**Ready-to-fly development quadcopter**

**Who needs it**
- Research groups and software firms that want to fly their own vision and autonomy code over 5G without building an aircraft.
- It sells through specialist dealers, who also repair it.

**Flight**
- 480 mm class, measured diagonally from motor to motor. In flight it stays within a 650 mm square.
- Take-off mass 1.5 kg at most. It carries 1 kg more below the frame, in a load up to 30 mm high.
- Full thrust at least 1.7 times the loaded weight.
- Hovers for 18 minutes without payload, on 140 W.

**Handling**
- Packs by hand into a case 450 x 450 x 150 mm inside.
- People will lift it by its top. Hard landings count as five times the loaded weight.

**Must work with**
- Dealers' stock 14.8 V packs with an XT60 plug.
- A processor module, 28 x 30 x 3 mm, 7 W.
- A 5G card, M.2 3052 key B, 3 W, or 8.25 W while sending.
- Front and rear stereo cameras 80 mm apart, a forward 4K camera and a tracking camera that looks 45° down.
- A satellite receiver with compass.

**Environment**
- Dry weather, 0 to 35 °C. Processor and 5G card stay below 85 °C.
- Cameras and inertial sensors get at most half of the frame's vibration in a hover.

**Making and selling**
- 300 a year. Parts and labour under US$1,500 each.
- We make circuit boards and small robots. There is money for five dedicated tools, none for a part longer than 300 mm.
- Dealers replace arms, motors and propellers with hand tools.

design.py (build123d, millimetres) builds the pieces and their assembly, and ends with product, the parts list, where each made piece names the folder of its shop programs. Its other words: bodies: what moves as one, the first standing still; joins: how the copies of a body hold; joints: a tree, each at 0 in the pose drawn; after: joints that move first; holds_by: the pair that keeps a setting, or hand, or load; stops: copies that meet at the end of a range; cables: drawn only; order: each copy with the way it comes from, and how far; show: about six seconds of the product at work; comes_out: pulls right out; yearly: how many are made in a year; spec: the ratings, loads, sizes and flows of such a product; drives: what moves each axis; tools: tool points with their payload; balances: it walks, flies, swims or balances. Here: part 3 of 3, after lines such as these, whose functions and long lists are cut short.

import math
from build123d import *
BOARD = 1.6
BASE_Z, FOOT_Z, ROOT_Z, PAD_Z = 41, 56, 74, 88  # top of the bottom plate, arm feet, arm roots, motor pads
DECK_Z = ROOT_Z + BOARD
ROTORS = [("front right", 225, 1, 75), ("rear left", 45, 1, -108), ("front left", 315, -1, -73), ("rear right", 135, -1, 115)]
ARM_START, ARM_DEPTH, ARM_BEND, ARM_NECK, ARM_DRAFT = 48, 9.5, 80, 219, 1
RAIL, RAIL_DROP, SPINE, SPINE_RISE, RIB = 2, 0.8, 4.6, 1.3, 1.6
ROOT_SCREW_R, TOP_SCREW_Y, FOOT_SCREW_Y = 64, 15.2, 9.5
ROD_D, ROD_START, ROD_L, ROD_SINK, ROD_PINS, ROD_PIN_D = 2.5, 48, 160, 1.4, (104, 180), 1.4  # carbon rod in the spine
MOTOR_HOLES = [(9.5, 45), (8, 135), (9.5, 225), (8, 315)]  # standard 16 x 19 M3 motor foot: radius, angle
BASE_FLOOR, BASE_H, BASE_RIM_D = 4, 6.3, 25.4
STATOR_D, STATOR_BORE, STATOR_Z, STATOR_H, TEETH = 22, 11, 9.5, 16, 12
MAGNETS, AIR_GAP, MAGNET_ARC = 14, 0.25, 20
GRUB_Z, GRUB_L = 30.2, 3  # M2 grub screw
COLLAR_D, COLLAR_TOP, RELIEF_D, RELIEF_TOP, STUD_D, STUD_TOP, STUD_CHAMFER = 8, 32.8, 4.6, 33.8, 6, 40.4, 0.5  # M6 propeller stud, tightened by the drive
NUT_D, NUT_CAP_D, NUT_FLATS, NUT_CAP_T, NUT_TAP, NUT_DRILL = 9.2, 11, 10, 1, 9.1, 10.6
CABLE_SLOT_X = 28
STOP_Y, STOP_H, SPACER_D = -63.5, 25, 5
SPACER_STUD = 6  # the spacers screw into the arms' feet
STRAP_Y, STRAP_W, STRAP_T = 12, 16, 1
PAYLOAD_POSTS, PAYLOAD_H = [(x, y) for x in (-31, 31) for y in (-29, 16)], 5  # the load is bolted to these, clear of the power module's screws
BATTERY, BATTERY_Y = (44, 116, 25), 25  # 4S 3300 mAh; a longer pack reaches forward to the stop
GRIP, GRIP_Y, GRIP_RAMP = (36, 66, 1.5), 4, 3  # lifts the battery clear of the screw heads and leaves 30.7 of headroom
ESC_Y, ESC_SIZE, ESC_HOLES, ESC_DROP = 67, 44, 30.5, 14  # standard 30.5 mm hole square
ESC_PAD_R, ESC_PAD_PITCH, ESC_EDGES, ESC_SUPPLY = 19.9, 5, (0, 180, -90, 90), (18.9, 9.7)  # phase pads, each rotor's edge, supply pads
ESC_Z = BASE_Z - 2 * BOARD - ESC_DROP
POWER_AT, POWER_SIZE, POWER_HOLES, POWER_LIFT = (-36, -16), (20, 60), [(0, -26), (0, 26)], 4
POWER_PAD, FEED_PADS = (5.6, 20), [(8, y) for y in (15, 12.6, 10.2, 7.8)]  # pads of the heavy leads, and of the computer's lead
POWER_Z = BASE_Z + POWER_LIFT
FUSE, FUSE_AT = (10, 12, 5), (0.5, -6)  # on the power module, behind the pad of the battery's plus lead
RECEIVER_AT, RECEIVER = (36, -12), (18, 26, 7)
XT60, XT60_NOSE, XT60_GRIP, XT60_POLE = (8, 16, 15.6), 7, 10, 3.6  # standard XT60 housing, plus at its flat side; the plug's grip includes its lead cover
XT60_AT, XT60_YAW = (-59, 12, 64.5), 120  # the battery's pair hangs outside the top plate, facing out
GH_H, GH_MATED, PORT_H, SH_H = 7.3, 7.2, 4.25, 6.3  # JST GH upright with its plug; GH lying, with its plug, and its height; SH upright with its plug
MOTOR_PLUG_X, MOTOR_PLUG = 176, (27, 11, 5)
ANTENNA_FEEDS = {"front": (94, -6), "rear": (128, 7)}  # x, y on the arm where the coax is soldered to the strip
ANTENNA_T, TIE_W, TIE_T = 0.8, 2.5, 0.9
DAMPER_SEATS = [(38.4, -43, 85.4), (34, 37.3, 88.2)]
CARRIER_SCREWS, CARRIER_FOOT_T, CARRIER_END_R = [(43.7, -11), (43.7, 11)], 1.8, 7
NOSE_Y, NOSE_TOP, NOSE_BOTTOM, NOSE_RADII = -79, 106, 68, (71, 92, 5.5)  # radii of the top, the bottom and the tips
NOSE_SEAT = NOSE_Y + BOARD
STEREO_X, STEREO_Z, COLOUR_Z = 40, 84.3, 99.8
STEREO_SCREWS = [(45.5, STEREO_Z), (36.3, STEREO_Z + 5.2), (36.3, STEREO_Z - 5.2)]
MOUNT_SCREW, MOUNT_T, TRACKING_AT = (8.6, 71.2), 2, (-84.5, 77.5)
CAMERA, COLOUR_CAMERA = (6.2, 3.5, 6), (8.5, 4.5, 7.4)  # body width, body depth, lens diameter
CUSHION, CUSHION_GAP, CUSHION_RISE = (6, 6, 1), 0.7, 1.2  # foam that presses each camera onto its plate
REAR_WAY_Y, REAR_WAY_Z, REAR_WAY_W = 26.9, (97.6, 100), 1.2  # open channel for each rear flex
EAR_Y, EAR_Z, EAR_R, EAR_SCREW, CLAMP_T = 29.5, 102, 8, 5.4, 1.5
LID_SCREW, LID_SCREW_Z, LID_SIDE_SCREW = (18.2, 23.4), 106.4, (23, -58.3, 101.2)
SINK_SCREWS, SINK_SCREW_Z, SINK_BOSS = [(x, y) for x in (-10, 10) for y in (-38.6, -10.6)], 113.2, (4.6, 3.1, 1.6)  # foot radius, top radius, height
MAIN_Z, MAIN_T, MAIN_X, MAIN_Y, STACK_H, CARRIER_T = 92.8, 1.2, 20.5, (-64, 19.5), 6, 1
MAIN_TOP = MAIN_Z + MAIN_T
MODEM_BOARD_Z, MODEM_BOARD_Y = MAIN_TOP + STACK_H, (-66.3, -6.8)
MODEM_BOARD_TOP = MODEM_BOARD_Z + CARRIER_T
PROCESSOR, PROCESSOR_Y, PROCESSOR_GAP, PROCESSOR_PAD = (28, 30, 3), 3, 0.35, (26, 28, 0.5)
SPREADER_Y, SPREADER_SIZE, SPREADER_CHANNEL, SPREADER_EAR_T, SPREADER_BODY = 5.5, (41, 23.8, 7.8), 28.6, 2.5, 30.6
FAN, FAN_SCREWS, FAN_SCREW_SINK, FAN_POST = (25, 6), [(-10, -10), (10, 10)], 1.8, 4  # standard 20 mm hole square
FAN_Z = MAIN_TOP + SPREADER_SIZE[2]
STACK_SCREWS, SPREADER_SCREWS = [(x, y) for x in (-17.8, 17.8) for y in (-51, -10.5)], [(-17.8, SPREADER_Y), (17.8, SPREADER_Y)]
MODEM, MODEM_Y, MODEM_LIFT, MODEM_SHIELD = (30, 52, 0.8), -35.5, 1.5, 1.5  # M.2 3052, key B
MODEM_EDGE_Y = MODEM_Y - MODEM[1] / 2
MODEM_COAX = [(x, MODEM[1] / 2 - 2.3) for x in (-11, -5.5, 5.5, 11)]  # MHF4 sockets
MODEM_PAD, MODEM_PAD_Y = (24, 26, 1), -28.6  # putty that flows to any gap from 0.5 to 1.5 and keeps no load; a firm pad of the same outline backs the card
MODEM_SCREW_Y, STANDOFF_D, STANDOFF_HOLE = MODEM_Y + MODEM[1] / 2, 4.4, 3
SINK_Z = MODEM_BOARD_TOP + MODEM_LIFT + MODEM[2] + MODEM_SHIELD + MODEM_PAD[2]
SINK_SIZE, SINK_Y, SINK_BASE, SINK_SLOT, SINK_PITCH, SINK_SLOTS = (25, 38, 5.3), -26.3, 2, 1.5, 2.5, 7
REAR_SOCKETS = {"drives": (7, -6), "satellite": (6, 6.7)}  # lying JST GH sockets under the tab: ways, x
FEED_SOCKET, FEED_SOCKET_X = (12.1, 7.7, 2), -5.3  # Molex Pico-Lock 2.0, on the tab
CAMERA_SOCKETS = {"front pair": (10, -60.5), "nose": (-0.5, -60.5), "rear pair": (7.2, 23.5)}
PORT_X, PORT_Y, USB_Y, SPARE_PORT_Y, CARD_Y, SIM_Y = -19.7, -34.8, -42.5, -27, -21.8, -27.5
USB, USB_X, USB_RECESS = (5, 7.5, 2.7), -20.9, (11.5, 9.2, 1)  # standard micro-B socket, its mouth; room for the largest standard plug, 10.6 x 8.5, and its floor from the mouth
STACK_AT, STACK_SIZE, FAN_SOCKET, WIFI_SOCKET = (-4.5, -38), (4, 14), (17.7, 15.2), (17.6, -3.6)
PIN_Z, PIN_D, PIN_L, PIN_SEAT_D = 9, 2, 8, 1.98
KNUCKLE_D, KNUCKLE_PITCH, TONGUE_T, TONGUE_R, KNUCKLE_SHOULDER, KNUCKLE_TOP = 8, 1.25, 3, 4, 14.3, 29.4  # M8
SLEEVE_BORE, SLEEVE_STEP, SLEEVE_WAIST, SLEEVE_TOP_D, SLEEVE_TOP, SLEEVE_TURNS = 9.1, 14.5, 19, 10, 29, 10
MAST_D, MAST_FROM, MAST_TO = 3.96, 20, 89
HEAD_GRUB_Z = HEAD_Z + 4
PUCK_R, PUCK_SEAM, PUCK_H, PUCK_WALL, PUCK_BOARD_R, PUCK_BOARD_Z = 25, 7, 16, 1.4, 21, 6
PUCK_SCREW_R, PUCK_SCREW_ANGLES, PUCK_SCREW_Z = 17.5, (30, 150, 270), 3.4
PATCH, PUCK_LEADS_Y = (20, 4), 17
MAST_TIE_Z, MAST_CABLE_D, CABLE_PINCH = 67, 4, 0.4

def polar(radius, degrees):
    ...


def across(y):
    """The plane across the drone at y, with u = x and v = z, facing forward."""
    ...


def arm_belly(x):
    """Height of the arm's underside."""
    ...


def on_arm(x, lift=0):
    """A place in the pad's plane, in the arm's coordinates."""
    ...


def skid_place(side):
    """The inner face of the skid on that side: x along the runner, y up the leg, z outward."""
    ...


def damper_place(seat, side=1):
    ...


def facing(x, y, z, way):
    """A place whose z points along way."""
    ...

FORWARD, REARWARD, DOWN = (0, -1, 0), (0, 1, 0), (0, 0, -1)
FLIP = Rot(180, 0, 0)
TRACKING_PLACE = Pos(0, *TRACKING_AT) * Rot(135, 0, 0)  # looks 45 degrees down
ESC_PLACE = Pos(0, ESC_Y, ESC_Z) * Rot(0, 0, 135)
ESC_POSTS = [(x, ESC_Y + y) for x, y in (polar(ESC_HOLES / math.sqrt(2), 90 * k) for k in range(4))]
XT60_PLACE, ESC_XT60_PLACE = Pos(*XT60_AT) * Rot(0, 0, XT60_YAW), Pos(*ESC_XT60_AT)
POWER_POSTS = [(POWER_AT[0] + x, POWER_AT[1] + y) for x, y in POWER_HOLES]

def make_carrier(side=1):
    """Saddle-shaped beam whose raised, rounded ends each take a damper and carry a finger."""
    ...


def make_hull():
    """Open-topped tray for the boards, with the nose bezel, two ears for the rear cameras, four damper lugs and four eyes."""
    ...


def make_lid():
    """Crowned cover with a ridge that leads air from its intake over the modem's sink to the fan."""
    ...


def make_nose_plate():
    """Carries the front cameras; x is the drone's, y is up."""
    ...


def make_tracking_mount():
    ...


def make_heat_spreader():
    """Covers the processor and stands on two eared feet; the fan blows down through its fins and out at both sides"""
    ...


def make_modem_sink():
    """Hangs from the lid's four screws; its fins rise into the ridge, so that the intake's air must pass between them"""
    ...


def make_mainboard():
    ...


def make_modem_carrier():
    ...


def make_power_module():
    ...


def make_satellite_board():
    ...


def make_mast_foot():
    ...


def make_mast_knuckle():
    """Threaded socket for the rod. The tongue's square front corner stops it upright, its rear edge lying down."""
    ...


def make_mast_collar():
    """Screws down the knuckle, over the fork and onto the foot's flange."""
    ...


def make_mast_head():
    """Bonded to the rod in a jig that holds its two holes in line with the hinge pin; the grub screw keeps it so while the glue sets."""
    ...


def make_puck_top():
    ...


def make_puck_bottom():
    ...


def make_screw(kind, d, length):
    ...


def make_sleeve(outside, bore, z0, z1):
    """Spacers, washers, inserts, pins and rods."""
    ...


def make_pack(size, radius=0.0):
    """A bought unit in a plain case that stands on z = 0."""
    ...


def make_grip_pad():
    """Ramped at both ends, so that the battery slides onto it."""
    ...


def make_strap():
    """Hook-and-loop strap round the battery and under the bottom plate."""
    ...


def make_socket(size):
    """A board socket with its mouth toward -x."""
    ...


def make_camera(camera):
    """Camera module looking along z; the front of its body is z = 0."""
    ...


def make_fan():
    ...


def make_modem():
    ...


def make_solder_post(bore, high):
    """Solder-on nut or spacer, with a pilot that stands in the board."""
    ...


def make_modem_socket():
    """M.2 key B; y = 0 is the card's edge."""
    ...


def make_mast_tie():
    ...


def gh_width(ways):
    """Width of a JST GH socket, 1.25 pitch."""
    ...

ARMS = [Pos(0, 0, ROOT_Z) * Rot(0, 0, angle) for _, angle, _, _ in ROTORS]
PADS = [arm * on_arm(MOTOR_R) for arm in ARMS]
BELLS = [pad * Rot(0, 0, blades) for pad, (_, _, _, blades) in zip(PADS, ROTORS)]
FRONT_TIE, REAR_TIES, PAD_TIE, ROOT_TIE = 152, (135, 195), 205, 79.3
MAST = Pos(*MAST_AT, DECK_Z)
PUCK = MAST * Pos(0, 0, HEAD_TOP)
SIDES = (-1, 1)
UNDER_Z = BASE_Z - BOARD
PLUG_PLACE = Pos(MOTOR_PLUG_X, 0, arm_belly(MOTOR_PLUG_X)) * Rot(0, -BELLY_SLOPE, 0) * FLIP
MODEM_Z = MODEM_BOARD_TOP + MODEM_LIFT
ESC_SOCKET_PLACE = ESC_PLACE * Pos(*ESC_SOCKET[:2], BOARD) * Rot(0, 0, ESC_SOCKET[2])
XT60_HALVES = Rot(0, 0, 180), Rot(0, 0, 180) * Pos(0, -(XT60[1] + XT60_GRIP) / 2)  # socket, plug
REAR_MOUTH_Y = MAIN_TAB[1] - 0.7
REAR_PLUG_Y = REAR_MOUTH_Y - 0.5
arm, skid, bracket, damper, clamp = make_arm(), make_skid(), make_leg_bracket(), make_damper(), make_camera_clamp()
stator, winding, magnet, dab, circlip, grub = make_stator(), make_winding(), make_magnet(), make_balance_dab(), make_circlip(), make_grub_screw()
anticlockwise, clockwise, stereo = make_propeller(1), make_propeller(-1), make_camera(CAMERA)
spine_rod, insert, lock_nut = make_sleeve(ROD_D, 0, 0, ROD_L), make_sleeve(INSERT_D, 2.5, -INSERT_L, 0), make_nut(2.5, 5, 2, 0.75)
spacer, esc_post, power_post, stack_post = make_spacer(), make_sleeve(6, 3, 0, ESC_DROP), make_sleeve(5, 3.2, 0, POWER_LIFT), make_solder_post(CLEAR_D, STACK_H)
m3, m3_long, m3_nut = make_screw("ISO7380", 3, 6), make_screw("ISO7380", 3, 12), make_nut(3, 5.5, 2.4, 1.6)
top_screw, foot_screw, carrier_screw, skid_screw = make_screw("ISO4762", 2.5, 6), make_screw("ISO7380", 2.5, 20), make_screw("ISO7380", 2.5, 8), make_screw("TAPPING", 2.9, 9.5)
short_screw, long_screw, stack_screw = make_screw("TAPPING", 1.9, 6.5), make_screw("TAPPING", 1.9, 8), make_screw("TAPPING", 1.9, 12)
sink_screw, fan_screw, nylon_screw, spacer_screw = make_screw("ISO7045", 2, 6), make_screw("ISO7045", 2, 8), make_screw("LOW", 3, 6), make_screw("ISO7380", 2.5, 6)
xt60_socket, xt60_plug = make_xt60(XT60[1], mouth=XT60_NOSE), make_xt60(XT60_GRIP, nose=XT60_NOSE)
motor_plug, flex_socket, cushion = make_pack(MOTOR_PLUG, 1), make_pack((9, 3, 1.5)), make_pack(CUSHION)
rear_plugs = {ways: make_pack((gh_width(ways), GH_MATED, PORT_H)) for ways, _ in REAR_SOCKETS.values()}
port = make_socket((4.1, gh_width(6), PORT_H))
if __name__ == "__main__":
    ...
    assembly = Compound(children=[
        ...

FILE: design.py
        *[Pos(*p, ESC_Z + BOARD) * esc_post for p in ESC_POSTS],  # Nylon standoff
        *[Pos(*p, BASE_Z) * nylon_screw for p in ESC_POSTS],  # Nylon screw
        *[Pos(*p, ESC_Z) * FLIP * nylon_screw for p in ESC_POSTS],  # Standoff screw
        Pos(*POWER_AT, POWER_Z) * make_power_module(),  # Power module-1
        Pos(POWER_AT[0] + FUSE_AT[0], POWER_AT[1] + FUSE_AT[1], POWER_Z + BOARD) * make_pack(FUSE),  # Main fuse-1
        *[Pos(*p, BASE_Z) * power_post for p in POWER_POSTS],  # Power module spacer
        *[Pos(*p, POWER_Z + BOARD) * m3_long for p in POWER_POSTS],  # Power module screw
        *[Pos(*p, UNDER_Z) * FLIP * m3_nut for p in POWER_POSTS],  # Power module nut
        XT60_PLACE * XT60_HALVES[0] * xt60_socket,  # Battery socket-1
        XT60_PLACE * XT60_HALVES[1] * xt60_plug,  # Battery plug-1
        ESC_XT60_PLACE * XT60_HALVES[0] * xt60_socket,  # Controller socket-1
        ESC_XT60_PLACE * XT60_HALVES[1] * xt60_plug,  # Controller plug-1
        Pos(*RECEIVER_AT, BASE_Z) * make_pack(RECEIVER, 1),  # Receiver-1
        Pos(0, GRIP_Y, BASE_Z) * make_grip_pad(),  # Grip pad-1
        Pos(0, BATTERY_Y, BASE_Z + GRIP[2]) * make_pack(BATTERY, 3),  # Battery-1
        Pos(0, STRAP_Y) * make_strap(),  # Battery strap-1
        Pos(0, 0, 0) * make_carrier(-1),  # Right carrier-1
        Pos(0, 0, 0) * make_carrier(1),  # Left carrier-1
        *[Pos(side * x, y, DECK_Z + CARRIER_FOOT_T) * carrier_screw for side in SIDES for x, y in CARRIER_SCREWS],  # Carrier screw
        *[Pos(side * x, y, ROOT_Z) * FLIP * lock_nut for side in SIDES for x, y in CARRIER_SCREWS],  # Carrier nut
        *[damper_place(seat, side) * damper for side in SIDES for seat in DAMPER_SEATS],  # Damper
        Pos(0, 0, 0) * make_hull(),  # Hull-1
        Pos(0, 0, 0) * make_lid(),  # Lid-1
        *[Pos(side * LID_SCREW[0], LID_SCREW[1], LID_SCREW_Z) * short_screw for side in SIDES],  # Lid screw
        *[facing(side * LID_SIDE_SCREW[0], *LID_SIDE_SCREW[1:], (side, 0, 0)) * short_screw for side in SIDES],  # Lid screw
        across(NOSE_SEAT).location * make_nose_plate(),  # Nose plate-1
        *[facing(side * x, NOSE_Y, z, FORWARD) * short_screw for side in SIDES for x, z in STEREO_SCREWS],  # Nose screw
        *[facing(side * STEREO_X, NOSE_SEAT, STEREO_Z, FORWARD) * stereo for side in SIDES],  # Stereo camera
        *[facing(side * STEREO_X, EAR_Y, EAR_Z, REARWARD) * stereo for side in SIDES],  # Stereo camera
        *[facing(side * STEREO_X, NOSE_SEAT + CAMERA[1] + CUSHION_GAP, STEREO_Z, FORWARD) * cushion for side in SIDES],  # Camera cushion
        facing(0, NOSE_SEAT + COLOUR_CAMERA[1] + CUSHION_GAP, COLOUR_Z + CUSHION_RISE, FORWARD) * cushion,  # Camera cushion-3
        *[facing(side * STEREO_X, EAR_Y - CAMERA[1] - CUSHION_GAP, EAR_Z, REARWARD) * cushion for side in SIDES],  # Camera cushion
        *[across(EAR_Y + CLAMP_T).location * Pos(side * STEREO_X, EAR_Z) * clamp for side in SIDES],  # Camera clamp
        *[facing(side * STEREO_X + dx, EAR_Y + CLAMP_T, EAR_Z, REARWARD) * short_screw for side in SIDES for dx in (-EAR_SCREW, EAR_SCREW)],  # Clamp screw
        facing(0, NOSE_SEAT, COLOUR_Z, FORWARD) * make_camera(COLOUR_CAMERA),  # Colour camera-1
        Pos(0, 0, 0) * make_tracking_mount(),  # Tracking mount-1
        TRACKING_PLACE * Pos(0, 0, -1) * stereo,  # Tracking camera-1
        *[facing(side * MOUNT_SCREW[0], NOSE_Y - MOUNT_T, MOUNT_SCREW[1], FORWARD) * long_screw for side in SIDES],  # Mount screw
        Pos(0, 0, MAIN_Z) * make_mainboard(),  # Mainboard-1
        ESC_SOCKET_PLACE * make_pack((gh_width(4), 4.25, GH_H)),  # GH4 connector-1
        Pos(REAR_SOCKETS["satellite"][1], REAR_PLUG_Y, MAIN_Z) * FLIP * rear_plugs[6],  # GH6 connector-1
        Pos(REAR_SOCKETS["drives"][1], REAR_PLUG_Y, MAIN_Z) * FLIP * rear_plugs[7],  # GH7 connector-1
        Pos(FEED_SOCKET_X, REAR_MOUTH_Y - FEED_SOCKET[1] / 2, MAIN_TOP) * make_pack(FEED_SOCKET),  # Power connector-1
        *[Pos(*p, MAIN_TOP) * flex_socket for p in CAMERA_SOCKETS.values()],  # Flex connector
        Pos(*FAN_SOCKET, MAIN_TOP) * make_pack((2.9, 4, SH_H)),  # Fan connector-1
        Pos(PORT_X, PORT_Y, MAIN_TOP) * port,  # Side port-1
        Pos(PORT_X, SPARE_PORT_Y, MODEM_BOARD_TOP) * port,  # Side port-2
        Pos(USB_X, USB_Y, MODEM_BOARD_TOP) * make_socket(USB),  # USB socket-1
        Pos(0, PROCESSOR_Y, MAIN_TOP) * make_pack(PROCESSOR),  # Processor module-1
        Pos(0, PROCESSOR_Y, MAIN_TOP + PROCESSOR[2] + PROCESSOR_GAP - PROCESSOR_PAD[2]) * make_pack(PROCESSOR_PAD),  # Processor pad-1
        Pos(0, SPREADER_Y, MAIN_TOP) * make_heat_spreader(),  # Heat spreader-1
        *[Pos(*p, MAIN_TOP + SPREADER_EAR_T) * long_screw for p in SPREADER_SCREWS],  # Spreader screw
        Pos(0, SPREADER_Y, FAN_Z) * make_fan(),  # Fan-1
        *[Pos(x, SPREADER_Y + y, FAN_Z + FAN[1] - FAN_SCREW_SINK) * fan_screw for x, y in FAN_SCREWS],  # Fan screw
        *[Pos(*p, MAIN_TOP) * stack_post for p in STACK_SCREWS],  # Stack spacer
        Pos(*STACK_AT, MAIN_TOP) * make_pack((*STACK_SIZE, STACK_H)),  # Stacking connector-1
        Pos(0, 0, MODEM_BOARD_Z) * make_modem_carrier(),  # Modem carrier-1
        *[Pos(*p, MODEM_BOARD_TOP) * stack_screw for p in STACK_SCREWS],  # Stack screw
        Pos(0, MODEM_EDGE_Y, MODEM_BOARD_TOP) * make_modem_socket(),  # Modem socket-1
        Pos(0, MODEM_SCREW_Y, MODEM_BOARD_TOP) * make_solder_post(2, MODEM_LIFT),  # Modem standoff-1
        Pos(0, MODEM_PAD_Y, MODEM_BOARD_TOP) * make_pack((*MODEM_PAD[:2], MODEM_LIFT)),  # Modem backing-1
        Pos(0, MODEM_Y, MODEM_Z) * make_modem(),  # Modem-1
        Pos(0, MODEM_SCREW_Y, MODEM_Z + MODEM[2]) * make_screw("ISO7045", 2, 3),  # Modem screw-1
        Pos(0, MODEM_PAD_Y, SINK_Z - MODEM_PAD[2]) * make_pack(MODEM_PAD),  # Modem pad-1
        Pos(0, SINK_Y, SINK_Z) * make_modem_sink(),  # Modem sink-1
        *[Pos(*p, SINK_SCREW_Z) * sink_screw for p in SINK_SCREWS],  # Sink screw
        MAST * make_mast_foot(),  # Mast foot-1
        MAST * Pos(0, 0, -BOARD) * FLIP * make_screw("THIN", 3, 6),  # Mast screw-1
        MAST * facing(-PIN_L / 2, 0, PIN_Z, (1, 0, 0)) * make_sleeve(PIN_D, 0, 0, PIN_L),  # Mast pin-1
        MAST * make_mast_knuckle(),  # Mast knuckle-1
        MAST * make_mast_collar(),  # Mast collar-1
        MAST * make_sleeve(MAST_D, 0, MAST_FROM, MAST_TO),  # Mast rod-1
        MAST * make_mast_head(),  # Mast head-1
        MAST * facing(-MAST_D / 2 - GRUB_L, 0, HEAD_GRUB_Z, (-1, 0, 0)) * grub,  # Head screw-1
        MAST * Pos(0, 0, MAST_TIE_Z) * make_mast_tie(),  # Mast tie-1
        PUCK * make_puck_bottom(),  # Puck bottom-1
        PUCK * make_puck_top(),  # Puck top-1
        PUCK * Pos(0, 0, PUCK_BOARD_Z) * make_satellite_board(),  # Satellite board-1
        PUCK * Pos(0, 0, PUCK_BOARD_Z + CARRIER_T) * make_pack((PATCH[0], PATCH[0], PATCH[1])),  # Patch antenna-1
        *[PUCK * Pos(*polar(PUCK_SCREW_R, angle), PUCK_SCREW_Z) * FLIP * long_screw for angle in PUCK_SCREW_ANGLES],  # Puck screw
    ])


# ---------------------------------------------------------------- Cables

def spot(place, *point):
    return (place * Pos(*point)).position

def cable(d, finish, points, on_mast=0):
    """A smooth run through points; the first on_mast of them move with the mast."""
    points = [Vector(p) for p in points]
    legs = [(b - a).normalized() for a, b in zip(points, points[1:])]
    ways = [(a + b).normalized() for a, b in zip(legs, legs[1:])]
    if ways:
        ways = [2 * legs[0].dot(ways[0]) * legs[0] - ways[0], *ways, 2 * legs[-1].dot(ways[-1]) * legs[-1] - ways[-1]]
    return {"d": d, "finish": finish, "through": [["mast" if k < on_mast else "frame", list(p), list(way)] for k, (p, way) in enumerate(zip(points, ways or legs * 2))]}


def phase_leads(rotor, k, finish):
    """One phase: from the winding to the white plug, and from there to its pad on the speed controller."""
    arm, pad, y = ARMS[rotor], PADS[rotor], 1.9 * k
    side, front = math.copysign(1, pad.position.X), pad.position.Y < 0
    under = lambda x, drop: spot(arm, x, y, arm_belly(x) - drop)
    ends = [spot(arm * PLUG_PLACE, x * MOTOR_PLUG[0] / 2, -y, MOTOR_PLUG[2] / 2) for x in SIDES]
    motor = [spot(pad, -9.2, y, STATOR_Z - 2.5), spot(pad, -11.2, y, -0.5), spot(pad, -18, y, -6.4), under(PAD_TIE, 1.5), ends[1]]
    root = [ends[0], under(FRONT_TIE - 2, 1.5), under(REAR_TIES[0], 1.4), under(85, 1.6), spot(arm, ROOT_SCREW_R, y, -ARM_DEPTH - 2.6)]
    lane = side * (38 + y)
    down = ([(lane, -29, 58), (lane, -10, 56), (lane, 14, 55.5), (lane + side * 0.2, 25, 45), (side * (34 + y), 29, 35.5), (side * (22 + y), 46, 36.5), (side * (10 + y), 62, 34)] if front
            else [(side * 38 + y, 37, 54), (side * 37 + y, 35, 41), (side * 29 + y, 39, 31.5)])
    land = spot(ESC_PLACE * Rot(0, 0, ESC_EDGES[rotor]), ESC_PAD_R, ESC_PAD_PITCH * k, BOARD + 0.9)
    return [cable(1.8, finish, motor), cable(1.8, "black rubber", [*root, *down, land])]


def power_leads(pole, finish):
    """Battery to its plug, socket to the power module, and on through the second pair to the speed controller; pole 1 is plus."""
    plus, z = pole > 0, XT60_AT[2] + XT60_POLE * pole
    pad = lambda end: (POWER_AT[0] + POWER_PAD[0] * pole, POWER_AT[1] + POWER_PAD[1] * end, POWER_Z + BOARD)
    socket, plug = (lambda place, out=0, y=y: spot(place, 0, y + math.copysign(out, y), XT60_POLE * pole) for y in (-XT60[1] / 2, XT60[1] / 2 + XT60_GRIP))
    battery = [(-BATTERY[0] / 2, 78, 55 + 2.5 * pole), (-42, 77, 54 + 2.4 * pole), (-64, 63, 54 + 2.4 * pole), (-81, 40, 58 + 2.6 * pole), (-93, 17, z - 1), (-91, 3, z), plug(XT60_PLACE, 7), plug(XT60_PLACE)]
    inlet = [socket(XT60_PLACE), socket(XT60_PLACE, 5), *([(-39, 16, z), (-34, 3, 66), (-33, -14, 62), (-31.5, -30, 55)] if plus else [(-42, 13, z), (-42.5, 0, z), (-44, -16, 57), (-43.5, -30, 53)]), pad(-1)]
    outlet = [pad(1), (-30, 8, 53.5) if plus else (-38.5, 8.5, 51), socket(ESC_XT60_PLACE, 5), socket(ESC_XT60_PLACE)]
    down = [(-31, 64, 52), (-32, 70, 44), (-28, 74, 33)] if plus else [(-31.5, 59, 46), (-31.5, 63, 39), (-26.5, 62, 31.5)]
    tail = [plug(ESC_XT60_PLACE), plug(ESC_XT60_PLACE, 6), *down, spot(ESC_PLACE, *ESC_SUPPLY[::pole], BOARD)]
    return [cable(4, finish, run) for run in (battery, inlet, outlet, tail)]


def plug_of(name, aside=0):
    """Where a lead enters its plug under the mainboard's tab."""
    return REAR_SOCKETS[name][1] + aside, REAR_PLUG_Y + GH_MATED / 2, MAIN_Z - PORT_H / 2


SLEEVE = [(45, 101.6), (36, 102.6), (29, 103.4)]  # x, z of the heat-shrink sleeve on the right pair of aerial leads


def coax(rotor):
    arm, side, front = ARMS[rotor], math.copysign(1, PADS[rotor].position.X), PADS[rotor].position.Y < 0
    feed, aside = ANTENNA_FEEDS["front" if front else "rear"]
    along = [spot(arm * on_arm(x), 0, y, SPINE_RISE + ANTENNA_T + lift) for x, y, lift in ((feed, aside, 0.55), (ROOT_TIE + 9, aside, 0.8), (ROOT_TIE, aside / 2, TIE_T + 0.9))]
    over = [(49.5, -46, 80.5), (48, -30, 86), (36, -22, 98)] if front else [(50, 46, 80.5), (47, 22, 87), (36, -4, 93), (32, -16, 101)]
    y = -20.2 if front else -18.8
    if side < 0:  # through the sleeve
        over = [over[0], (52, -30 if front else 16, 88), (52, y, 98), *[(u, y, w) for u, w in SLEEVE]]
    (u, v), z = MODEM_COAX[3 if front else 2], MODEM_Z + MODEM[2] + 1
    inside = [(19.5, -19.5, 103.9), (16, -15.5, z), (14, -12.8, z)] if front else [(20.5, -18, 103.9), (17.5, -13.5, z), (13, -9.6, z), (8.5, -9.6, z)]
    return cable(1.1, "black rubber", [*along, *[(side * u, v, w) for u, v, w in [*over, (25, y, 103.7), *inside, (u, MODEM_Y + v, z)]]])


def flex(points):
    return cable(0.3, "#b06a20 plastic", points)


def flex_end(name, side):
    """The last points of one branch of a flex, at its plug."""
    x, y = CAMERA_SOCKETS[name]
    return [(x + 2 * side, y + math.copysign(out, y), MAIN_TOP + up) for out, up in ((3.5, 2.8), (1, 1.4))]


# Rails. Battery, 14.8 V, 9.5 A hovering and 72 A for seconds: XT60 (the only isolator) -> power module (100 A fuse, shunt, surge clamp) -> second XT60 -> speed controller (470 uF, surge clamp), by 12 AWG leads.
# The 100 A fuse opens only on a short: each bridge limits its own current, and the speed controller cuts the total to 60 A within ten seconds.
# Nothing cuts a low battery off in flight: the computer reads current and voltage over a 3.3 V I2C bus, and lands before the cells are flat. The pack is charged off the drone.
# 5 V, 6 A (5.2 A at most): 4 A fuse on the battery's side -> the power module's converter -> 20 AWG lead and Pico-Lock plug -> mainboard, which feeds processor, fan, receiver, puck and modem carrier.
# The receiver's lead, the puck's lead and each of the three user ports has its own 0.5 A current-limit switch. The modem's 3.3 V (4 A) is made on its carrier; 3.3, 2.8 and 1.8 V on the mainboard.
# The processor's I/O is 1.8 V, as is that of the gyro, the barometer and the cameras. The 3.3 V lines of the leads, the serial ports and the memory card pass translators on the mainboard.
# Each motor, 18 A peak, limited by its own shunt: six transistors of its own channel -> three 18 AWG leads -> white plug -> winding; no brakes and no encoders.
# Speed controller and receiver: one branched serial lead to the GH7 plug; the receiver's kill channel stops the drives. Puck: GH6 lead. Cameras: three branched flexes. Antennas: coax.
CABLES = [
    *[run for rotor in range(4) for k, finish in ((-1, "red rubber"), (0, "black rubber"), (1, "blue rubber")) for run in phase_leads(rotor, k, finish)],
    *power_leads(1, "red rubber"), *power_leads(-1, "black rubber"),
    *[cable(1.4, finish, [(POWER_AT[0] + x, POWER_AT[1] + y, POWER_Z + BOARD), (-27.5, y - 11, 56), (-CABLE_SLOT_X, 2 - 1.6 * k, 73), (-23 + k, 13 - k, 80), (-14 + 1.5 * k, 26 - 0.5 * k, 82),
                           (FEED_SOCKET_X + 2 * k - 4, 33, 88), (FEED_SOCKET_X + 2 * k - 3, 31.5, 94), (FEED_SOCKET_X + 2 * k - 3, REAR_MOUTH_Y, MAIN_TOP + FEED_SOCKET[2] / 2)])
      for k, ((x, y), finish) in enumerate(zip(FEED_PADS, ("red rubber", "black rubber", "black rubber", "black rubber")))],
    cable(2, "black rubber", [spot(ESC_SOCKET_PLACE, 0, 0, GH_H), (5, 52.5, 37), (15, 44, 37.5), (26, 36, 38), (29, 29, 44), (30, 16, 60), (CABLE_SLOT_X, 7, 75), (22, 13, 80), (11, 25, 81), (3, 33, 85), plug_of("drives", 2.5)]),
    cable(2, "black rubber", [(RECEIVER_AT[0] - 4, RECEIVER_AT[1] + 6, BASE_Z + RECEIVER[2]), (31, -4, 62), (CABLE_SLOT_X, 1, 75), (21, 10, 80), (9, 23, 80), (0, 31, 83), (-3, 32.5, 88), plug_of("drives")]),
    cable(MAST_CABLE_D, "black rubber", [*[spot(PUCK, 0, y, PUCK_SEAM) for y in (PUCK_BOARD_R, PUCK_R, PUCK_R + 3)], (-8.6, 75.5, 172.5), (-8, 78, 167), (-7.6, 75.3, 161.5), (-7.5, 68, 158.6), (-8, 56, 156), (-8.8, 48, 150),
                                         spot(MAST, 0, MAST_CABLE_D + 0.2, MAST_TIE_Z), (-7.5, 46, 135), (-2, 48, 127), (9.5, 56, 112), (13, 65, 100), (10, 63, 89), (7.5, 52, 85.5), (6.6, 40, 89), plug_of("satellite")], on_mast=10),
    *[coax(rotor) for rotor in range(4)], cable(5, "black rubber", [(-x, -19.5, z) for x, z in SLEEVE]),
    cable(1, "red rubber", [(FAN[0] / 2, FAN_SOCKET[1] - 4, FAN_Z + 2), (16, FAN_SOCKET[1] - 2, FAN_Z + 1.5), (*FAN_SOCKET, MAIN_TOP + SH_H)]),
    *[flex([(side * (STEREO_X - CAMERA[0] / 2), -75.5, STEREO_Z), (side * 30, -75, STEREO_Z), (side * 14, -70.5, 94), *flex_end("front pair", side)]) for side in SIDES],
    flex([(0, NOSE_SEAT + COLOUR_CAMERA[1], COLOUR_Z - 3), (0.5, -69, COLOUR_Z - 3), *flex_end("nose", 1)]),
    flex([spot(TRACKING_PLACE, 0, 0, -1 - CAMERA[1]), (0, -79.6, 83.2), (0, -76.5, 84.2), (-2, -71, 93.5), *flex_end("nose", -1)]),
    *[flex([(side * (STEREO_X - CAMERA[0] / 2), REAR_WAY_Y, EAR_Z - 2.8), *[(side * x, REAR_WAY_Y, sum(REAR_WAY_Z) / 2) for x in (25, 14)], *flex_end("rear pair", side)]) for side in SIDES],
    # the receiver's two aerials, and two Wi-Fi whips
    cable(1.2, "black rubber", [(RECEIVER_AT[0] + 4, RECEIVER_AT[1] - RECEIVER[1] / 2, 45), (43, -36, 47), (46, -48, 46), (46.5, -60, 41), (41, -62, 36)]),
    cable(0.8, "white rubber", [(RECEIVER_AT[0] + 7, RECEIVER_AT[1] - RECEIVER[1] / 2, 45), (45.5, -44, 44.5), (58, -50, 45), (72, -60, 41), (80, -70, 38)]),
    *[cable(1.1, "black rubber", [(side * x, y, z) for x, y, z in ((*WIFI_SOCKET, MAIN_TOP + 1.5), (15.2, -7, 95.6), (14.8, -10.5, 95.8), (14.6, -16, 96.4), (14.6, -50, 96.2), (16.5, -57, 95.6),
                                                                    (22, -60, 95.4), (27, -59, 95), (41, -54, 85), (56, -54, 79.5), (68, -57, 79), (73.5, -51, 77.5), (74, -38, 76.5))]) for side in SIDES],
]


# ---------------------------------------------------------------- The product

def copies(name, first, last=None):
    return [f"{name}-{k}" for k in (range(first, last + 1) if last else range(1, first + 1))]


def share(name, rotor, count):
    """The copies of a piece that belong to one rotor."""
    return copies(name, rotor * count + 1, (rotor + 1) * count)


def handed(name, rotor, hands=("RH", "LH")):
    return f"{name} {hands[rotor // 2]}-{rotor % 2 + 1}"


def way(place, *direction):
    return list(spot(place, *direction) - place.position)


def put(what, direction=None, travel=20, **more):
    return {"put": [what] if isinstance(what, str) else what, **({"from": list(direction), "travel": travel} if direction else {}), **more}


def group(name, *steps):
    return {"group": name, "steps": list(steps)}


def made(folder, material, finish, **more):
    return {"folder": folder, "material": material, "finish": finish, **more}


def bought(name, finish, grams, **more):
    return {"bought": name, "finish": finish, "grams": grams, **more}


def thread(male, d, pitch, z0, z1, x=0, y=0, **more):
    return {"male": male, "d": d, "pitch": pitch, "from": [x, y, z0], "to": [x, y, z1], **more}


def ties_of(rotor):
    n = rotor // 2 + 1
    return [f"Lead tie-{rotor + 1}", f"Root tie-{rotor + 1}", *([f"Inner antenna tie-{n}", f"Outer antenna tie-{n}"] if rotor % 2 else [f"Front antenna tie-{n}"])]


def antenna_of(rotor):
    return f"{'Rear' if rotor % 2 else 'Front'} antenna-{rotor // 2 + 1}"


def inserts_of(rotor):
    return share("Insert", rotor, 2), share("Insert", rotor + 4, 2)


def rotor_copies(rotor):
    n = rotor + 1
    return [f"Flux ring-{n}", f"Bell cap-{n}", f"Grub screw-{n}", f"Thrust washer-{n}", f"Circlip-{n}", handed("Shaft", rotor), handed("Hub nut", rotor), handed("Propeller", rotor, ("CCW", "CW")),
            f"Balancing compound-{n}", *share("Magnet", rotor, MAGNETS), *share("Bearing inner ring", rotor, 2)]


def arm_joins(rotor):
    n, shaft = rotor + 1, handed("Shaft", rotor)
    return [[f"Arm-{n}", f"Arm rod-{n}", "overmould"], *[[f"Arm-{n}", c, "overmould"] for pair in inserts_of(rotor) for c in pair],
            [f"Stator-{n}", f"Motor base-{n}", "glue"], *[[c, f"Flux ring-{n}", "glue"] for c in (*share("Magnet", rotor, MAGNETS), f"Balancing compound-{n}")],
            *[[c, f"Motor base-{n}", "press"] for c in share("Bearing outer ring", rotor, 2)], [f"Bell cap-{n}", f"Flux ring-{n}", "press"],  # both with retaining compound as well
            [shaft, f"Bell cap-{n}", "press"], [f"Circlip-{n}", shaft, "snap"],
            *[[c, shaft, "press"] for c in share("Bearing inner ring", rotor, 2)],  # a push fit, so that the bell can be drawn off
            [handed("Propeller", rotor, ("CCW", "CW")), handed("Hub nut", rotor), "overmould"],
            [antenna_of(rotor), f"Arm-{n}", "glue"], *[[c, f"Arm-{n}", "tie"] for c in ties_of(rotor)]]


def arm_steps(rotor):
    """Builds one motor, and the arm that carries it."""
    # The magnets are pushed home in the cap's comb. The finished bell is spun on a balancing machine and dabbed to G6.3, 0.23 g mm at 9,000 rpm
    # Each propeller is balanced on a mandrel to 0.5 g mm, by sanding the back of its heavier blade. The motor's plug goes through the pad's window before the motor is screwed down
    # A tubular anvil reaches up the base's bore and backs the upper bearing's inner ring while the shaft goes in. The lower bearing follows, under a flat punch on both its rings, with base and stud backed
    n, pad, bell = rotor + 1, PADS[rotor], BELLS[rotor]
    up, down = way(pad, 0, 0, 1), way(pad, 0, 0, -1)
    lower, upper = zip(share("Bearing outer ring", rotor, 2), share("Bearing inner ring", rotor, 2))
    return [group(f"bell {n}", put(f"Flux ring-{n}"), put(f"Bell cap-{n}", up), put(share("Magnet", rotor, MAGNETS), down, 25), put(handed("Shaft", rotor), up, 40), put(f"Grub screw-{n}", way(bell, 1, 0, 0)),
                  put(f"Balancing compound-{n}", down)),
            group(f"motor {n}", put(f"Motor base-{n}"), put(list(upper), up), put([f"Stator-{n}", f"Winding-{n}"], up, 25), put(f"@bell {n}", up, 35), put(list(lower), down),
                  put(f"Thrust washer-{n}", down), put(f"Circlip-{n}", way(bell, -1, 0, 0))),
            group(f"arm {n}", put(f"Arm rod-{n}"), put(f"Arm-{n}", way(pad, 1, 0, 0), ROD_L + 5), put(inserts_of(rotor)[0], UP), put(inserts_of(rotor)[1], DOWN), put(f"@motor {n}", up), put(share("Motor screw", rotor, 4), down),
                  put(antenna_of(rotor), up), put(f"Motor plug-{n}", DOWN), put(ties_of(rotor), in_place="tied")),
            group(f"propeller {n}", put(handed("Hub nut", rotor)), put(handed("Propeller", rotor, ("CCW", "CW")), down))]


def side_steps(k, side):
    """The carrier's fingers into the hull's eyes, and then the dampers up through the carrier into the lugs."""
    return [put(("Right carrier-1", "Left carrier-1")[k], (side, 0, 0)), put(share("Damper", k, 2), way(damper_place(DAMPER_SEATS[0], side), 0, 0, -1))]


UP = (0, 0, 1)
BLACK, GREY, BLACK_METAL = "#1e1e1e plastic", "#6e7073 plastic", "#18181a anodised"
NYLON, ALUMINIUM = "PA12", "aluminium 6061-T6"
STATOR_NAME = "wound stator 2216 for a brushless motor, 12 teeth, 880 KV, 14.8 V 18 A"
NYLON_SCREW = bought("nylon low-head screw M3 x 6", BLACK, 0.1, material="PA6", threads=[thread(True, 3, 0.5, 0, -6)])
TIE = bought("cable tie 2.5 x 100", BLACK, 0.3, material="PA6")
MAST_COPIES = ["Mast knuckle-1", "Mast rod-1", "Mast head-1", "Head screw-1", "Mast tie-1", "Puck bottom-1", "Puck top-1", "Satellite board-1", "Patch antenna-1", *copies("Puck screw", 3)]
UNDER_PARTS = ["GH6 connector-1", "GH7 connector-1"]
TOP_PARTS = ["Power connector-1", *copies("Flex connector", 3), "Fan connector-1", "Side port-1", "Processor module-1", "Stacking connector-1", *copies("Stack spacer", 4)]
CARRIER_PARTS = ["Side port-2", "USB socket-1", "Modem socket-1", "Modem standoff-1"]
MAST_PIN = list(spot(MAST, 0, 0, PIN_Z))

product = {
    "name": "5G reference drone",
    "yearly": 300,
    "balances": True,
    "pieces": {
        "Arm": made("arm", "PA6-GF30", BLACK),
        # Top, bottom and nose plate are bare boards and carry no current
        "Top plate": made("top_plate", "FR4", BLACK),
        "Bottom plate": made("bottom_plate", "FR4", BLACK),
        "Leg bracket": made("leg_bracket", NYLON, GREY),
        "Skid": made("skid", "FR4", BLACK),
        "Motor base": made("motor_base", ALUMINIUM, BLACK_METAL, threads=[thread(False, 3, 0.5, 0, BASE_FLOOR, *polar(*hole)) for hole in MOTOR_HOLES]),
        "Bell cap": made("bell_cap", ALUMINIUM, BLACK_METAL),
        "Flux ring": made("flux_ring", "mild steel S235", "blackened steel"),
        "Shaft RH": made("shaft_rh", "stainless steel 420", "stainless steel", threads=[thread(True, STUD_D, 1, RELIEF_TOP, STUD_TOP)]),
        "Shaft LH": made("shaft_lh", "stainless steel 420", "stainless steel", threads=[thread(True, STUD_D, 1, RELIEF_TOP, STUD_TOP, left=True)]),
        "Hub nut RH": made("hub_nut_rh", ALUMINIUM, "aluminium", threads=[thread(False, STUD_D, 1, COLLAR_TOP, COLLAR_TOP + NUT_TAP)]),
        "Hub nut LH": made("hub_nut_lh", ALUMINIUM, "#3a3a3c anodised", threads=[thread(False, STUD_D, 1, COLLAR_TOP, COLLAR_TOP + NUT_TAP, left=True)]),
        "Propeller CCW": made("propeller_ccw", "PA6-GF30", "#3a3a3c plastic"),
        "Propeller CW": made("propeller_cw", "PA6-GF30", "#3a3a3c plastic"),
        "Speed controller": made("speed_controller", "FR4", BLACK),
        "Power module": made("power_module", "FR4", BLACK),
        "Right carrier": made("right_carrier", NYLON, GREY),
        "Left carrier": made("left_carrier", NYLON, GREY),
        "Damper": made("damper", "silicone", "#d8322a plastic"),  # 30 Shore A
        "Hull": made("hull", NYLON, GREY),
        "Lid": made("lid", NYLON, GREY),
        "Nose plate": made("nose_plate", "FR4", "#17703f plastic"),
        "Tracking mount": made("tracking_mount", NYLON, BLACK),
        "Camera clamp": made("camera_clamp", NYLON, BLACK),
        "Mainboard": made("mainboard", "FR4", "#17703f plastic"),
        "Modem carrier": made("modem_carrier", "FR4", "#17703f plastic"),
        "Heat spreader": made("heat_spreader", ALUMINIUM, "aluminium"),
        "Modem sink": made("modem_sink", ALUMINIUM, BLACK_METAL),
        "Mast foot": made("mast_foot", ALUMINIUM, BLACK_METAL),
        "Mast knuckle": made("mast_knuckle", ALUMINIUM, BLACK_METAL, threads=[thread(True, KNUCKLE_D, KNUCKLE_PITCH, KNUCKLE_SHOULDER, KNUCKLE_TOP)]),
        "Mast collar": made("mast_collar", ALUMINIUM, BLACK_METAL, threads=[thread(False, KNUCKLE_D, KNUCKLE_PITCH, SLEEVE_STEP, SLEEVE_TOP)]),
        "Mast head": made("mast_head", ALUMINIUM, BLACK_METAL),
        "Puck bottom": made("puck_bottom", NYLON, BLACK),
        "Puck top": made("puck_top", NYLON, BLACK),
        "Satellite board": made("satellite_board", "FR4", "#17703f plastic"),
        "Arm rod": bought("pultruded carbon rod 2.5 x 160", BLACK, 1.2),
        "Mast rod": bought("pultruded carbon rod 4 x 69", BLACK, 1.3),
        "Stator": bought(STATOR_NAME, "steel", 19, material="electrical steel M270-35A"),
        "Winding": bought(STATOR_NAME, "copper", 12, material="copper"),
        "Magnet": bought("neodymium arc magnet N45SH 16 x 4.2 x 1.6", "nickel", 0.8),
        "Balancing compound": bought("two-part epoxy balancing compound", "#2a5caa plastic", 0.007),
        "Bearing outer ring": {"bought": "BEARING 684"},
        "Bearing inner ring": {"bought": "BEARING 684"},
        "Thrust washer": bought("brass shim washer 4 x 5.5 x 0.5", "brass", 0.045, material="brass C260"),  # picked from 0.3 to 0.6 to leave 0.05 of end play
        "Circlip": {"bought": "DIN6799 3.2"},
        # Screws in metal threads go in with medium thread-locker, unless they have a lock nut
        "Grub screw": {"bought": "ISO4026 M2x3"},
        "Head screw": {"bought": "ISO4026 M2x3", "finish": "blackened steel"},
        "Insert": {"bought": "INSERT M2.5x4"},
        "Top screw": {"bought": "ISO4762 M2.5x6", "finish": "stainless steel"},
        "Foot screw": {"bought": "ISO7380 M2.5x20", "finish": "blackened steel"},
        "Spacer screw": {"bought": "ISO7380 M2.5x6", "finish": "blackened steel"},
        "Motor screw": {"bought": "ISO7380 M3x6", "finish": "blackened steel"},
        "Stop screw": {"bought": "ISO7380 M3x6", "finish": "stainless steel"},
        "Mast screw": bought("ultra-low head socket screw M3 x 6", "stainless steel", 0.4, material="stainless steel 304", threads=[thread(True, 3, 0.5, 0, -6)]),  # its head lies above the battery
        "Power module screw": {"bought": "ISO7380 M3x12", "finish": "blackened steel"},
        "Power module nut": {"bought": "ISO10511 M3", "finish": "blackened steel"},
        "Carrier screw": {"bought": "ISO7380 M2.5x8", "finish": "stainless steel"},
        "Carrier nut": {"bought": "ISO10511 M2.5"},
        "Skid screw": {"bought": "TAPPING 2.9x9.5", "finish": "stainless steel"},
        "Lid screw": {"bought": "TAPPING 1.9x6.5", "finish": "stainless steel"},
        "Nose screw": {"bought": "TAPPING 1.9x6.5", "finish": "stainless steel"},
        "Mount screw": {"bought": "TAPPING 1.9x8", "finish": "stainless steel"},
        "Clamp screw": {"bought": "TAPPING 1.9x6.5", "finish": "stainless steel"},
        "Spreader screw": {"bought": "TAPPING 1.9x8"},
        "Stack screw": {"bought": "TAPPING 1.9x12"},
        "Puck screw": {"bought": "TAPPING 1.9x8", "finish": "blackened steel"},
        "Sink screw": {"bought": "ISO7045 M2x6", "finish": "blackened steel"},
        "Fan screw": {"bought": "ISO7045 M2x8"},
        "Modem screw": {"bought": "ISO7045 M2x3"},
        "Mast pin": {"bought": "ISO2338 2x8"},
        "Spacer": bought("aluminium male-female standoff M2.5, 5 x 15", "aluminium", 0.7, material=ALUMINIUM,
                         threads=[thread(False, 2.5, 0.45, 0, SPACER_STUD), thread(True, 2.5, 0.45, FOOT_Z - BASE_Z, FOOT_Z - BASE_Z + SPACER_STUD)]),
        "Battery stop": bought("aluminium standoff M3, 5 x 25", "aluminium", 0.9, material=ALUMINIUM, threads=[thread(False, 3, 0.5, 0, STOP_H)]),
        "Payload post": bought("aluminium standoff M3, 5 x 5", "aluminium", 0.2, material=ALUMINIUM, threads=[thread(False, 3, 0.5, 0, PAYLOAD_H)]),
        "Payload screw": bought("ultra-low head socket screw M3 x 4", "stainless steel", 0.3, material="stainless steel 304", threads=[thread(True, 3, 0.5, 0, -4)]),  # leaves 2.6 of the post's thread to the user
        "Nylon standoff": bought("nylon standoff M3, 6 x 14", "white plastic", 0.4, material="PA6", threads=[thread(False, 3, 0.5, 0, ESC_DROP)]),
        "Nylon screw": NYLON_SCREW, "Standoff screw": NYLON_SCREW,  # no metal under the battery, or beside the supply's solder joints
        "Power module spacer": bought("nylon spacer 5 x 4 for M3", "white plastic", 0.1, material="PA6"),
        "Main fuse": bought("board-mount fuse 100 A, 75 V", "#e8e0cc plastic", 2),
        "Stack spacer": bought("solder-on spacer 4.4 x 6 for M2", "tin", 0.6, material="brass C360"),
        "Modem standoff": bought("solder-on standoff M2 x 1.5", "tin", 0.2, material="brass C360", threads=[thread(False, 2, 0.4, -CARRIER_T, MODEM_LIFT)]),
        "Motor plug": bought("three-pole motor connector pair, keyed, 30 A", "white plastic", 3),
        "Front antenna": bought("self-adhesive 5G strip antenna 82 x 22", BLACK, 3),
        "Rear antenna": bought("self-adhesive 5G strip antenna 120 x 21", BLACK, 4),
        "Lead tie": TIE, "Root tie": TIE, "Front antenna tie": TIE, "Inner antenna tie": TIE, "Outer antenna tie": TIE, "Mast tie": TIE,
        "Battery": bought("lithium polymer battery 4S 14.8 V 3300 mAh 35C", BLACK, 320),
        "Battery socket": bought("XT60 connector pair, 60 A, 100 A for 10 s", "#e0a010 plastic", 4),
        "Battery plug": bought("XT60 connector pair, 60 A, 100 A for 10 s", "#e0a010 plastic", 3),
        "Controller socket": bought("XT60 in-line connector pair, 60 A, 100 A for 10 s", BLACK, 4),
        "Controller plug": bought("XT60 in-line connector pair, 60 A, 100 A for 10 s", BLACK, 3),
        "Grip pad": bought("self-adhesive battery grip pad 36 x 66 x 1.5", "black rubber", 4, material="silicone"),
        "Battery strap": bought("hook-and-loop battery strap 16 x 200", BLACK, 4, material="fabric"),
        "Receiver": bought("2.4 GHz radio receiver, 5 V 0.2 W, with foam tape", BLACK, 5),
        "Stereo camera": bought("OV7251 stereo camera module", "#111111 plastic", 0.5),
        "Tracking camera": bought("OV7251 fisheye tracking camera module", "#111111 plastic", 0.5),
        "Colour camera": bought("IMX214 4K camera module with core regulator", "#111111 plastic", 1),
        "Camera cushion": bought("self-adhesive foam pad 6 x 6 x 1", "black rubber", 0.01, material="foam"),
        "Processor module": bought("QRB5165 processor module, 8 GB, 5 V 7 W", "tin", 7),
        "Processor pad": bought("thermal pad 26 x 28 x 0.5, 6 W/mK", "grey rubber", 0.8, material="silicone"),
        "Modem pad": bought("thermal gap-filler putty, 3.5 W/mK", "grey rubber", 2, material="silicone"),  # 0.9 ml is dispensed; drawn as it lies under the sink
        "Modem backing": bought("firm thermal pad 24 x 26 x 1.5, 3 W/mK", "grey rubber", 2.4, material="silicone"),
        "Fan": bought("fan 25 x 25 x 6, 5 V 0.6 W, 1.4 l/s, 55 Pa", BLACK, 5),
        "Modem": bought("5G modem card M.2 3052, 3.3 V 3 W", "tin", 9),
        "Modem socket": bought("M.2 key B socket", BLACK, 0.8),
        "Stacking connector": bought("board-to-board connector pair, 30 ways, 6 high", BLACK, 0.6),
        "GH4 connector": bought("JST GH socket and plug, 4 ways", "#e8e0cc plastic", 0.3),
        "GH6 connector": bought("JST GH side-entry socket and plug, 6 ways", "#e8e0cc plastic", 0.4),
        "GH7 connector": bought("JST GH side-entry socket and plug, 7 ways", "#e8e0cc plastic", 0.5),
        "Power connector": bought("Molex Pico-Lock 2.0 socket and plug, 4 ways, 6 A", BLACK, 0.4),
        "Fan connector": bought("JST SH socket and plug, 2 ways", "#e8e0cc plastic", 0.1),
        "Flex connector": bought("camera flex connector pair, 30 ways", BLACK, 0.1),
        "Side port": bought("JST GH side-entry socket, 6 ways", "#c8b08c plastic", 0.3),
        "USB socket": bought("USB micro-B socket", "tin", 0.3),
        "Patch antenna": bought("ceramic GNSS patch antenna 20 x 20 x 4", "#c9b79c plastic", 7),
    },
    "bodies": {"frame": [], **{f"{name} rotor": rotor_copies(k) for k, (name, *_) in enumerate(ROTORS)}, "mast": MAST_COPIES, "collar": ["Mast collar-1"]},
    "joins": [
        *[join for rotor in range(4) for join in arm_joins(rotor)],
        *[[f"Damper-{k + 1}", other, "snap"] for k in range(4) for other in ("Hull-1", ("Right carrier-1", "Left carrier-1")[k // 2])],
        *[[c, "Mainboard-1", "solder"] for c in UNDER_PARTS + TOP_PARTS],
        *[[c, "Modem carrier-1", "solder"] for c in CARRIER_PARTS],
        ["GH4 connector-1", "Speed controller-1", "solder"], ["Main fuse-1", "Power module-1", "solder"], ["Patch antenna-1", "Satellite board-1", "solder"],
        ["Processor pad-1", "Heat spreader-1", "glue"], ["Modem pad-1", "Modem sink-1", "glue"], ["Modem backing-1", "Modem carrier-1", "glue"],  # they cling by their tack
        ["Tracking camera-1", "Tracking mount-1", "glue"], ["Grip pad-1", "Bottom plate-1", "glue"], *[[c, "Hull-1", "glue"] for c in copies("Camera cushion", 5) + copies("Stereo camera", 4)],
        ["Receiver-1", "Bottom plate-1", "glue"], ["Puck bottom-1", "Mast head-1", "glue"],  # by double-sided tape
        ["Battery strap-1", "Battery-1", "tie"],  # drawn tight and closed by its hooks and loops
        ["Mast pin-1", "Mast foot-1", "press"], ["Mast rod-1", "Mast knuckle-1", "glue"], ["Mast head-1", "Mast rod-1", "glue"], ["Mast tie-1", "Mast rod-1", "tie"],
    ],
    "joints": [
        *[{"name": name, "type": "hinge", "on": "frame", "moves": f"{name} rotor", "at": list(pad.position), "axis": way(pad, 0, 0, 1)} for pad, (name, *_) in zip(PADS, ROTORS)],
        {"name": "mast", "type": "hinge", "on": "frame", "moves": "mast", "at": MAST_PIN, "axis": [-1, 0, 0], "range": [0, 90], "after": {"collar": 360 * SLEEVE_TURNS}, "holds_by": ["Mast collar-1", "Mast foot-1"]},
        {"name": "collar", "type": "screw", "on": "mast", "moves": "collar", "at": MAST_PIN, "axis": UP, "pitch": KNUCKLE_PITCH, "range": [0, 360 * (SLEEVE_TURNS + 3)], "comes_out": True},  # off its thread it stays on the rod
    ],
    "stops": [{"joint": "mast", "at": angle, "between": ["Mast knuckle-1", "Mast foot-1"]} for angle in (0, 90)] + [{"joint": "collar", "at": 0, "between": ["Mast collar-1", "Mast foot-1"]}],
    # 0.011 N m an ampere: 11 A steady, 18 A peak; 9,000 rpm
    "drives": [{"joint": name, "by": [f"Stator-{k + 1}", f"Flux ring-{k + 1}"], "rated": 0.12, "peak": 0.2, "speed": 54000} for k, (name, *_) in enumerate(ROTORS)],
    "tools": [{"on": "Bottom plate-1", "at": [0, 0, UNDER_Z], "payload_kg": 1}],
    "cables": CABLES,
    "order": [
        *[step for rotor in range(4) for step in arm_steps(rotor)],
        group("mainboard", put("Mainboard-1"), put(UNDER_PARTS, DOWN), put(TOP_PARTS, UP)),
        group("modem carrier", put("Modem carrier-1"), put(CARRIER_PARTS, UP), put("Modem backing-1", UP), put("Modem-1", REARWARD, 60), put("Modem screw-1", UP)),
        group("cooler", put("Heat spreader-1"), put("Processor pad-1", DOWN)),
        group("lid", put("Lid-1"), put("Modem sink-1", DOWN), put(copies("Sink screw", 4), UP), put("Modem pad-1", DOWN)),
        group("tracker", put("Tracking mount-1"), put("Tracking camera-1", way(TRACKING_PLACE, 0, 0, -1))),
        # The cameras' flexes and the Wi-Fi leads are plugged in from above, before the modem carrier covers their sockets
        group("module", put("Hull-1"), put("@mainboard", UP, 30), put("@cooler", UP, 30), put(copies("Spreader screw", 2), UP),
              put(copies("Camera cushion", 3), FORWARD), put([*copies("Stereo camera", 2), "Colour camera-1"], FORWARD), put("Nose plate-1", FORWARD), put(copies("Nose screw", 6), FORWARD),
              put("@tracker", FORWARD), put(copies("Mount screw", 2), FORWARD), put(copies("Camera cushion", 4, 5), REARWARD), put(copies("Stereo camera", 3, 4), REARWARD),
              *[put(f"Camera clamp-{k + 1}", path=[[0, 2.1, 0], [20 * side, 0, 0]]) for k, side in enumerate(SIDES)], put(copies("Clamp screw", 4), REARWARD),
              put("@modem carrier", UP, 30), put(copies("Stack screw", 4), UP), put("Fan-1", UP), put(copies("Fan screw", 2), UP), *side_steps(0, -1), *side_steps(1, 1)),
        group("satellite board", put("Satellite board-1"), put("Patch antenna-1", UP)),
        group("puck", put("Puck bottom-1"), put("@satellite board", UP), put("Puck top-1", UP), put(copies("Puck screw", 3), DOWN)),
        group("mast", put("Mast foot-1"), put("Mast knuckle-1", UP), put("Mast pin-1", (1, 0, 0)), put("Mast collar-1", UP, 35), put("Mast rod-1", UP), put("Mast head-1", UP), put("Head screw-1", (-1, 0, 0)), put("@puck", UP), put("Mast tie-1", in_place="tied")),
        # The arms' antenna leads are plugged onto the modem before the lid goes on
        group("deck", put("Top plate-1"), put([f"@arm {n}" for n in range(1, 5)], DOWN, 70), put(copies("Top screw", 8), UP), put(copies("Spacer", 4), DOWN),
              put("@module", UP, 50), put(copies("Carrier screw", 4), UP), put(copies("Carrier nut", 4), DOWN),
              put("@lid", UP, 30), put(copies("Lid screw", 2), UP), put("Lid screw-3", (-1, 0, 0)), put("Lid screw-4", (1, 0, 0))),
        # All leads are soldered to the two boards on the bench, and end in plugs
        group("speed controller", put("Speed controller-1"), put("GH4 connector-1", UP), put(copies("Nylon standoff", 4), UP), put(copies("Standoff screw", 4), DOWN)),
        group("power module", put("Power module-1"), put("Main fuse-1", UP)),
        put("Bottom plate-1"), put(copies("Payload post", 4), DOWN), put(copies("Payload screw", 4), UP), put("@speed controller", DOWN), put(copies("Nylon screw", 4), UP), put(copies("Power module spacer", 2), UP), put("@power module", UP), put(copies("Power module screw", 2), UP),
        put(copies("Power module nut", 2), DOWN), put(["Receiver-1", "Grip pad-1", "Battery stop-1"], UP), put("Stop screw-1", DOWN), put(["Controller socket-1", "Controller plug-1"], UP),
        put(copies("Leg bracket", 2), UP, 40), put("@deck", UP, 40), put(copies("Spacer screw", 4), DOWN), put(copies("Foot screw", 4), DOWN, 25),
        # The frame's leads are plugged into the mainboard's tab from behind, before the mast stands there
        put("@mast", UP, 50), put("Mast screw-1", DOWN, 10), put(["Battery socket-1", "Battery plug-1"], (-1, 0, 0), 30),
        *[step for k, side in enumerate(SIDES) for step in (put(f"Skid-{k + 1}", way(skid_place(side), 0, 0, 1)), put(share("Skid screw", k, 4), way(skid_place(side), 0, 0, 1)))],
        put("Battery-1", REARWARD, 140), put("Battery strap-1", in_place="threaded"),
        *[put(f"@propeller {k + 1}", way(pad, 0, 0, 1)) for k, pad in enumerate(PADS)],
    ],
    "show": [
        {"move": {name: 360 * sense for name, _, sense, _ in ROTORS}, "seconds": 1},
        {"move": {name: 2880 * sense for name, _, sense, _ in ROTORS}, "seconds": 3, "steady": True},
        {"move": {"collar": 360 * SLEEVE_TURNS}, "seconds": 0.6},
        {"move": {"mast": 90}, "seconds": 0.8},
        {"move": {"mast": 0}, "seconds": 0.8},
        {"move": {"collar": 0}, "seconds": 0.6},
    ],
    "spec": {"grams": 1300, "volts": 14.8, "watts": 140, "run_hours": 0.3,
             "loads": [{"on": f"Motor base-{k + 1}", "newtons": 11, "way": way(pad, 0, 0, 1)} for k, pad in enumerate(PADS)]},
}
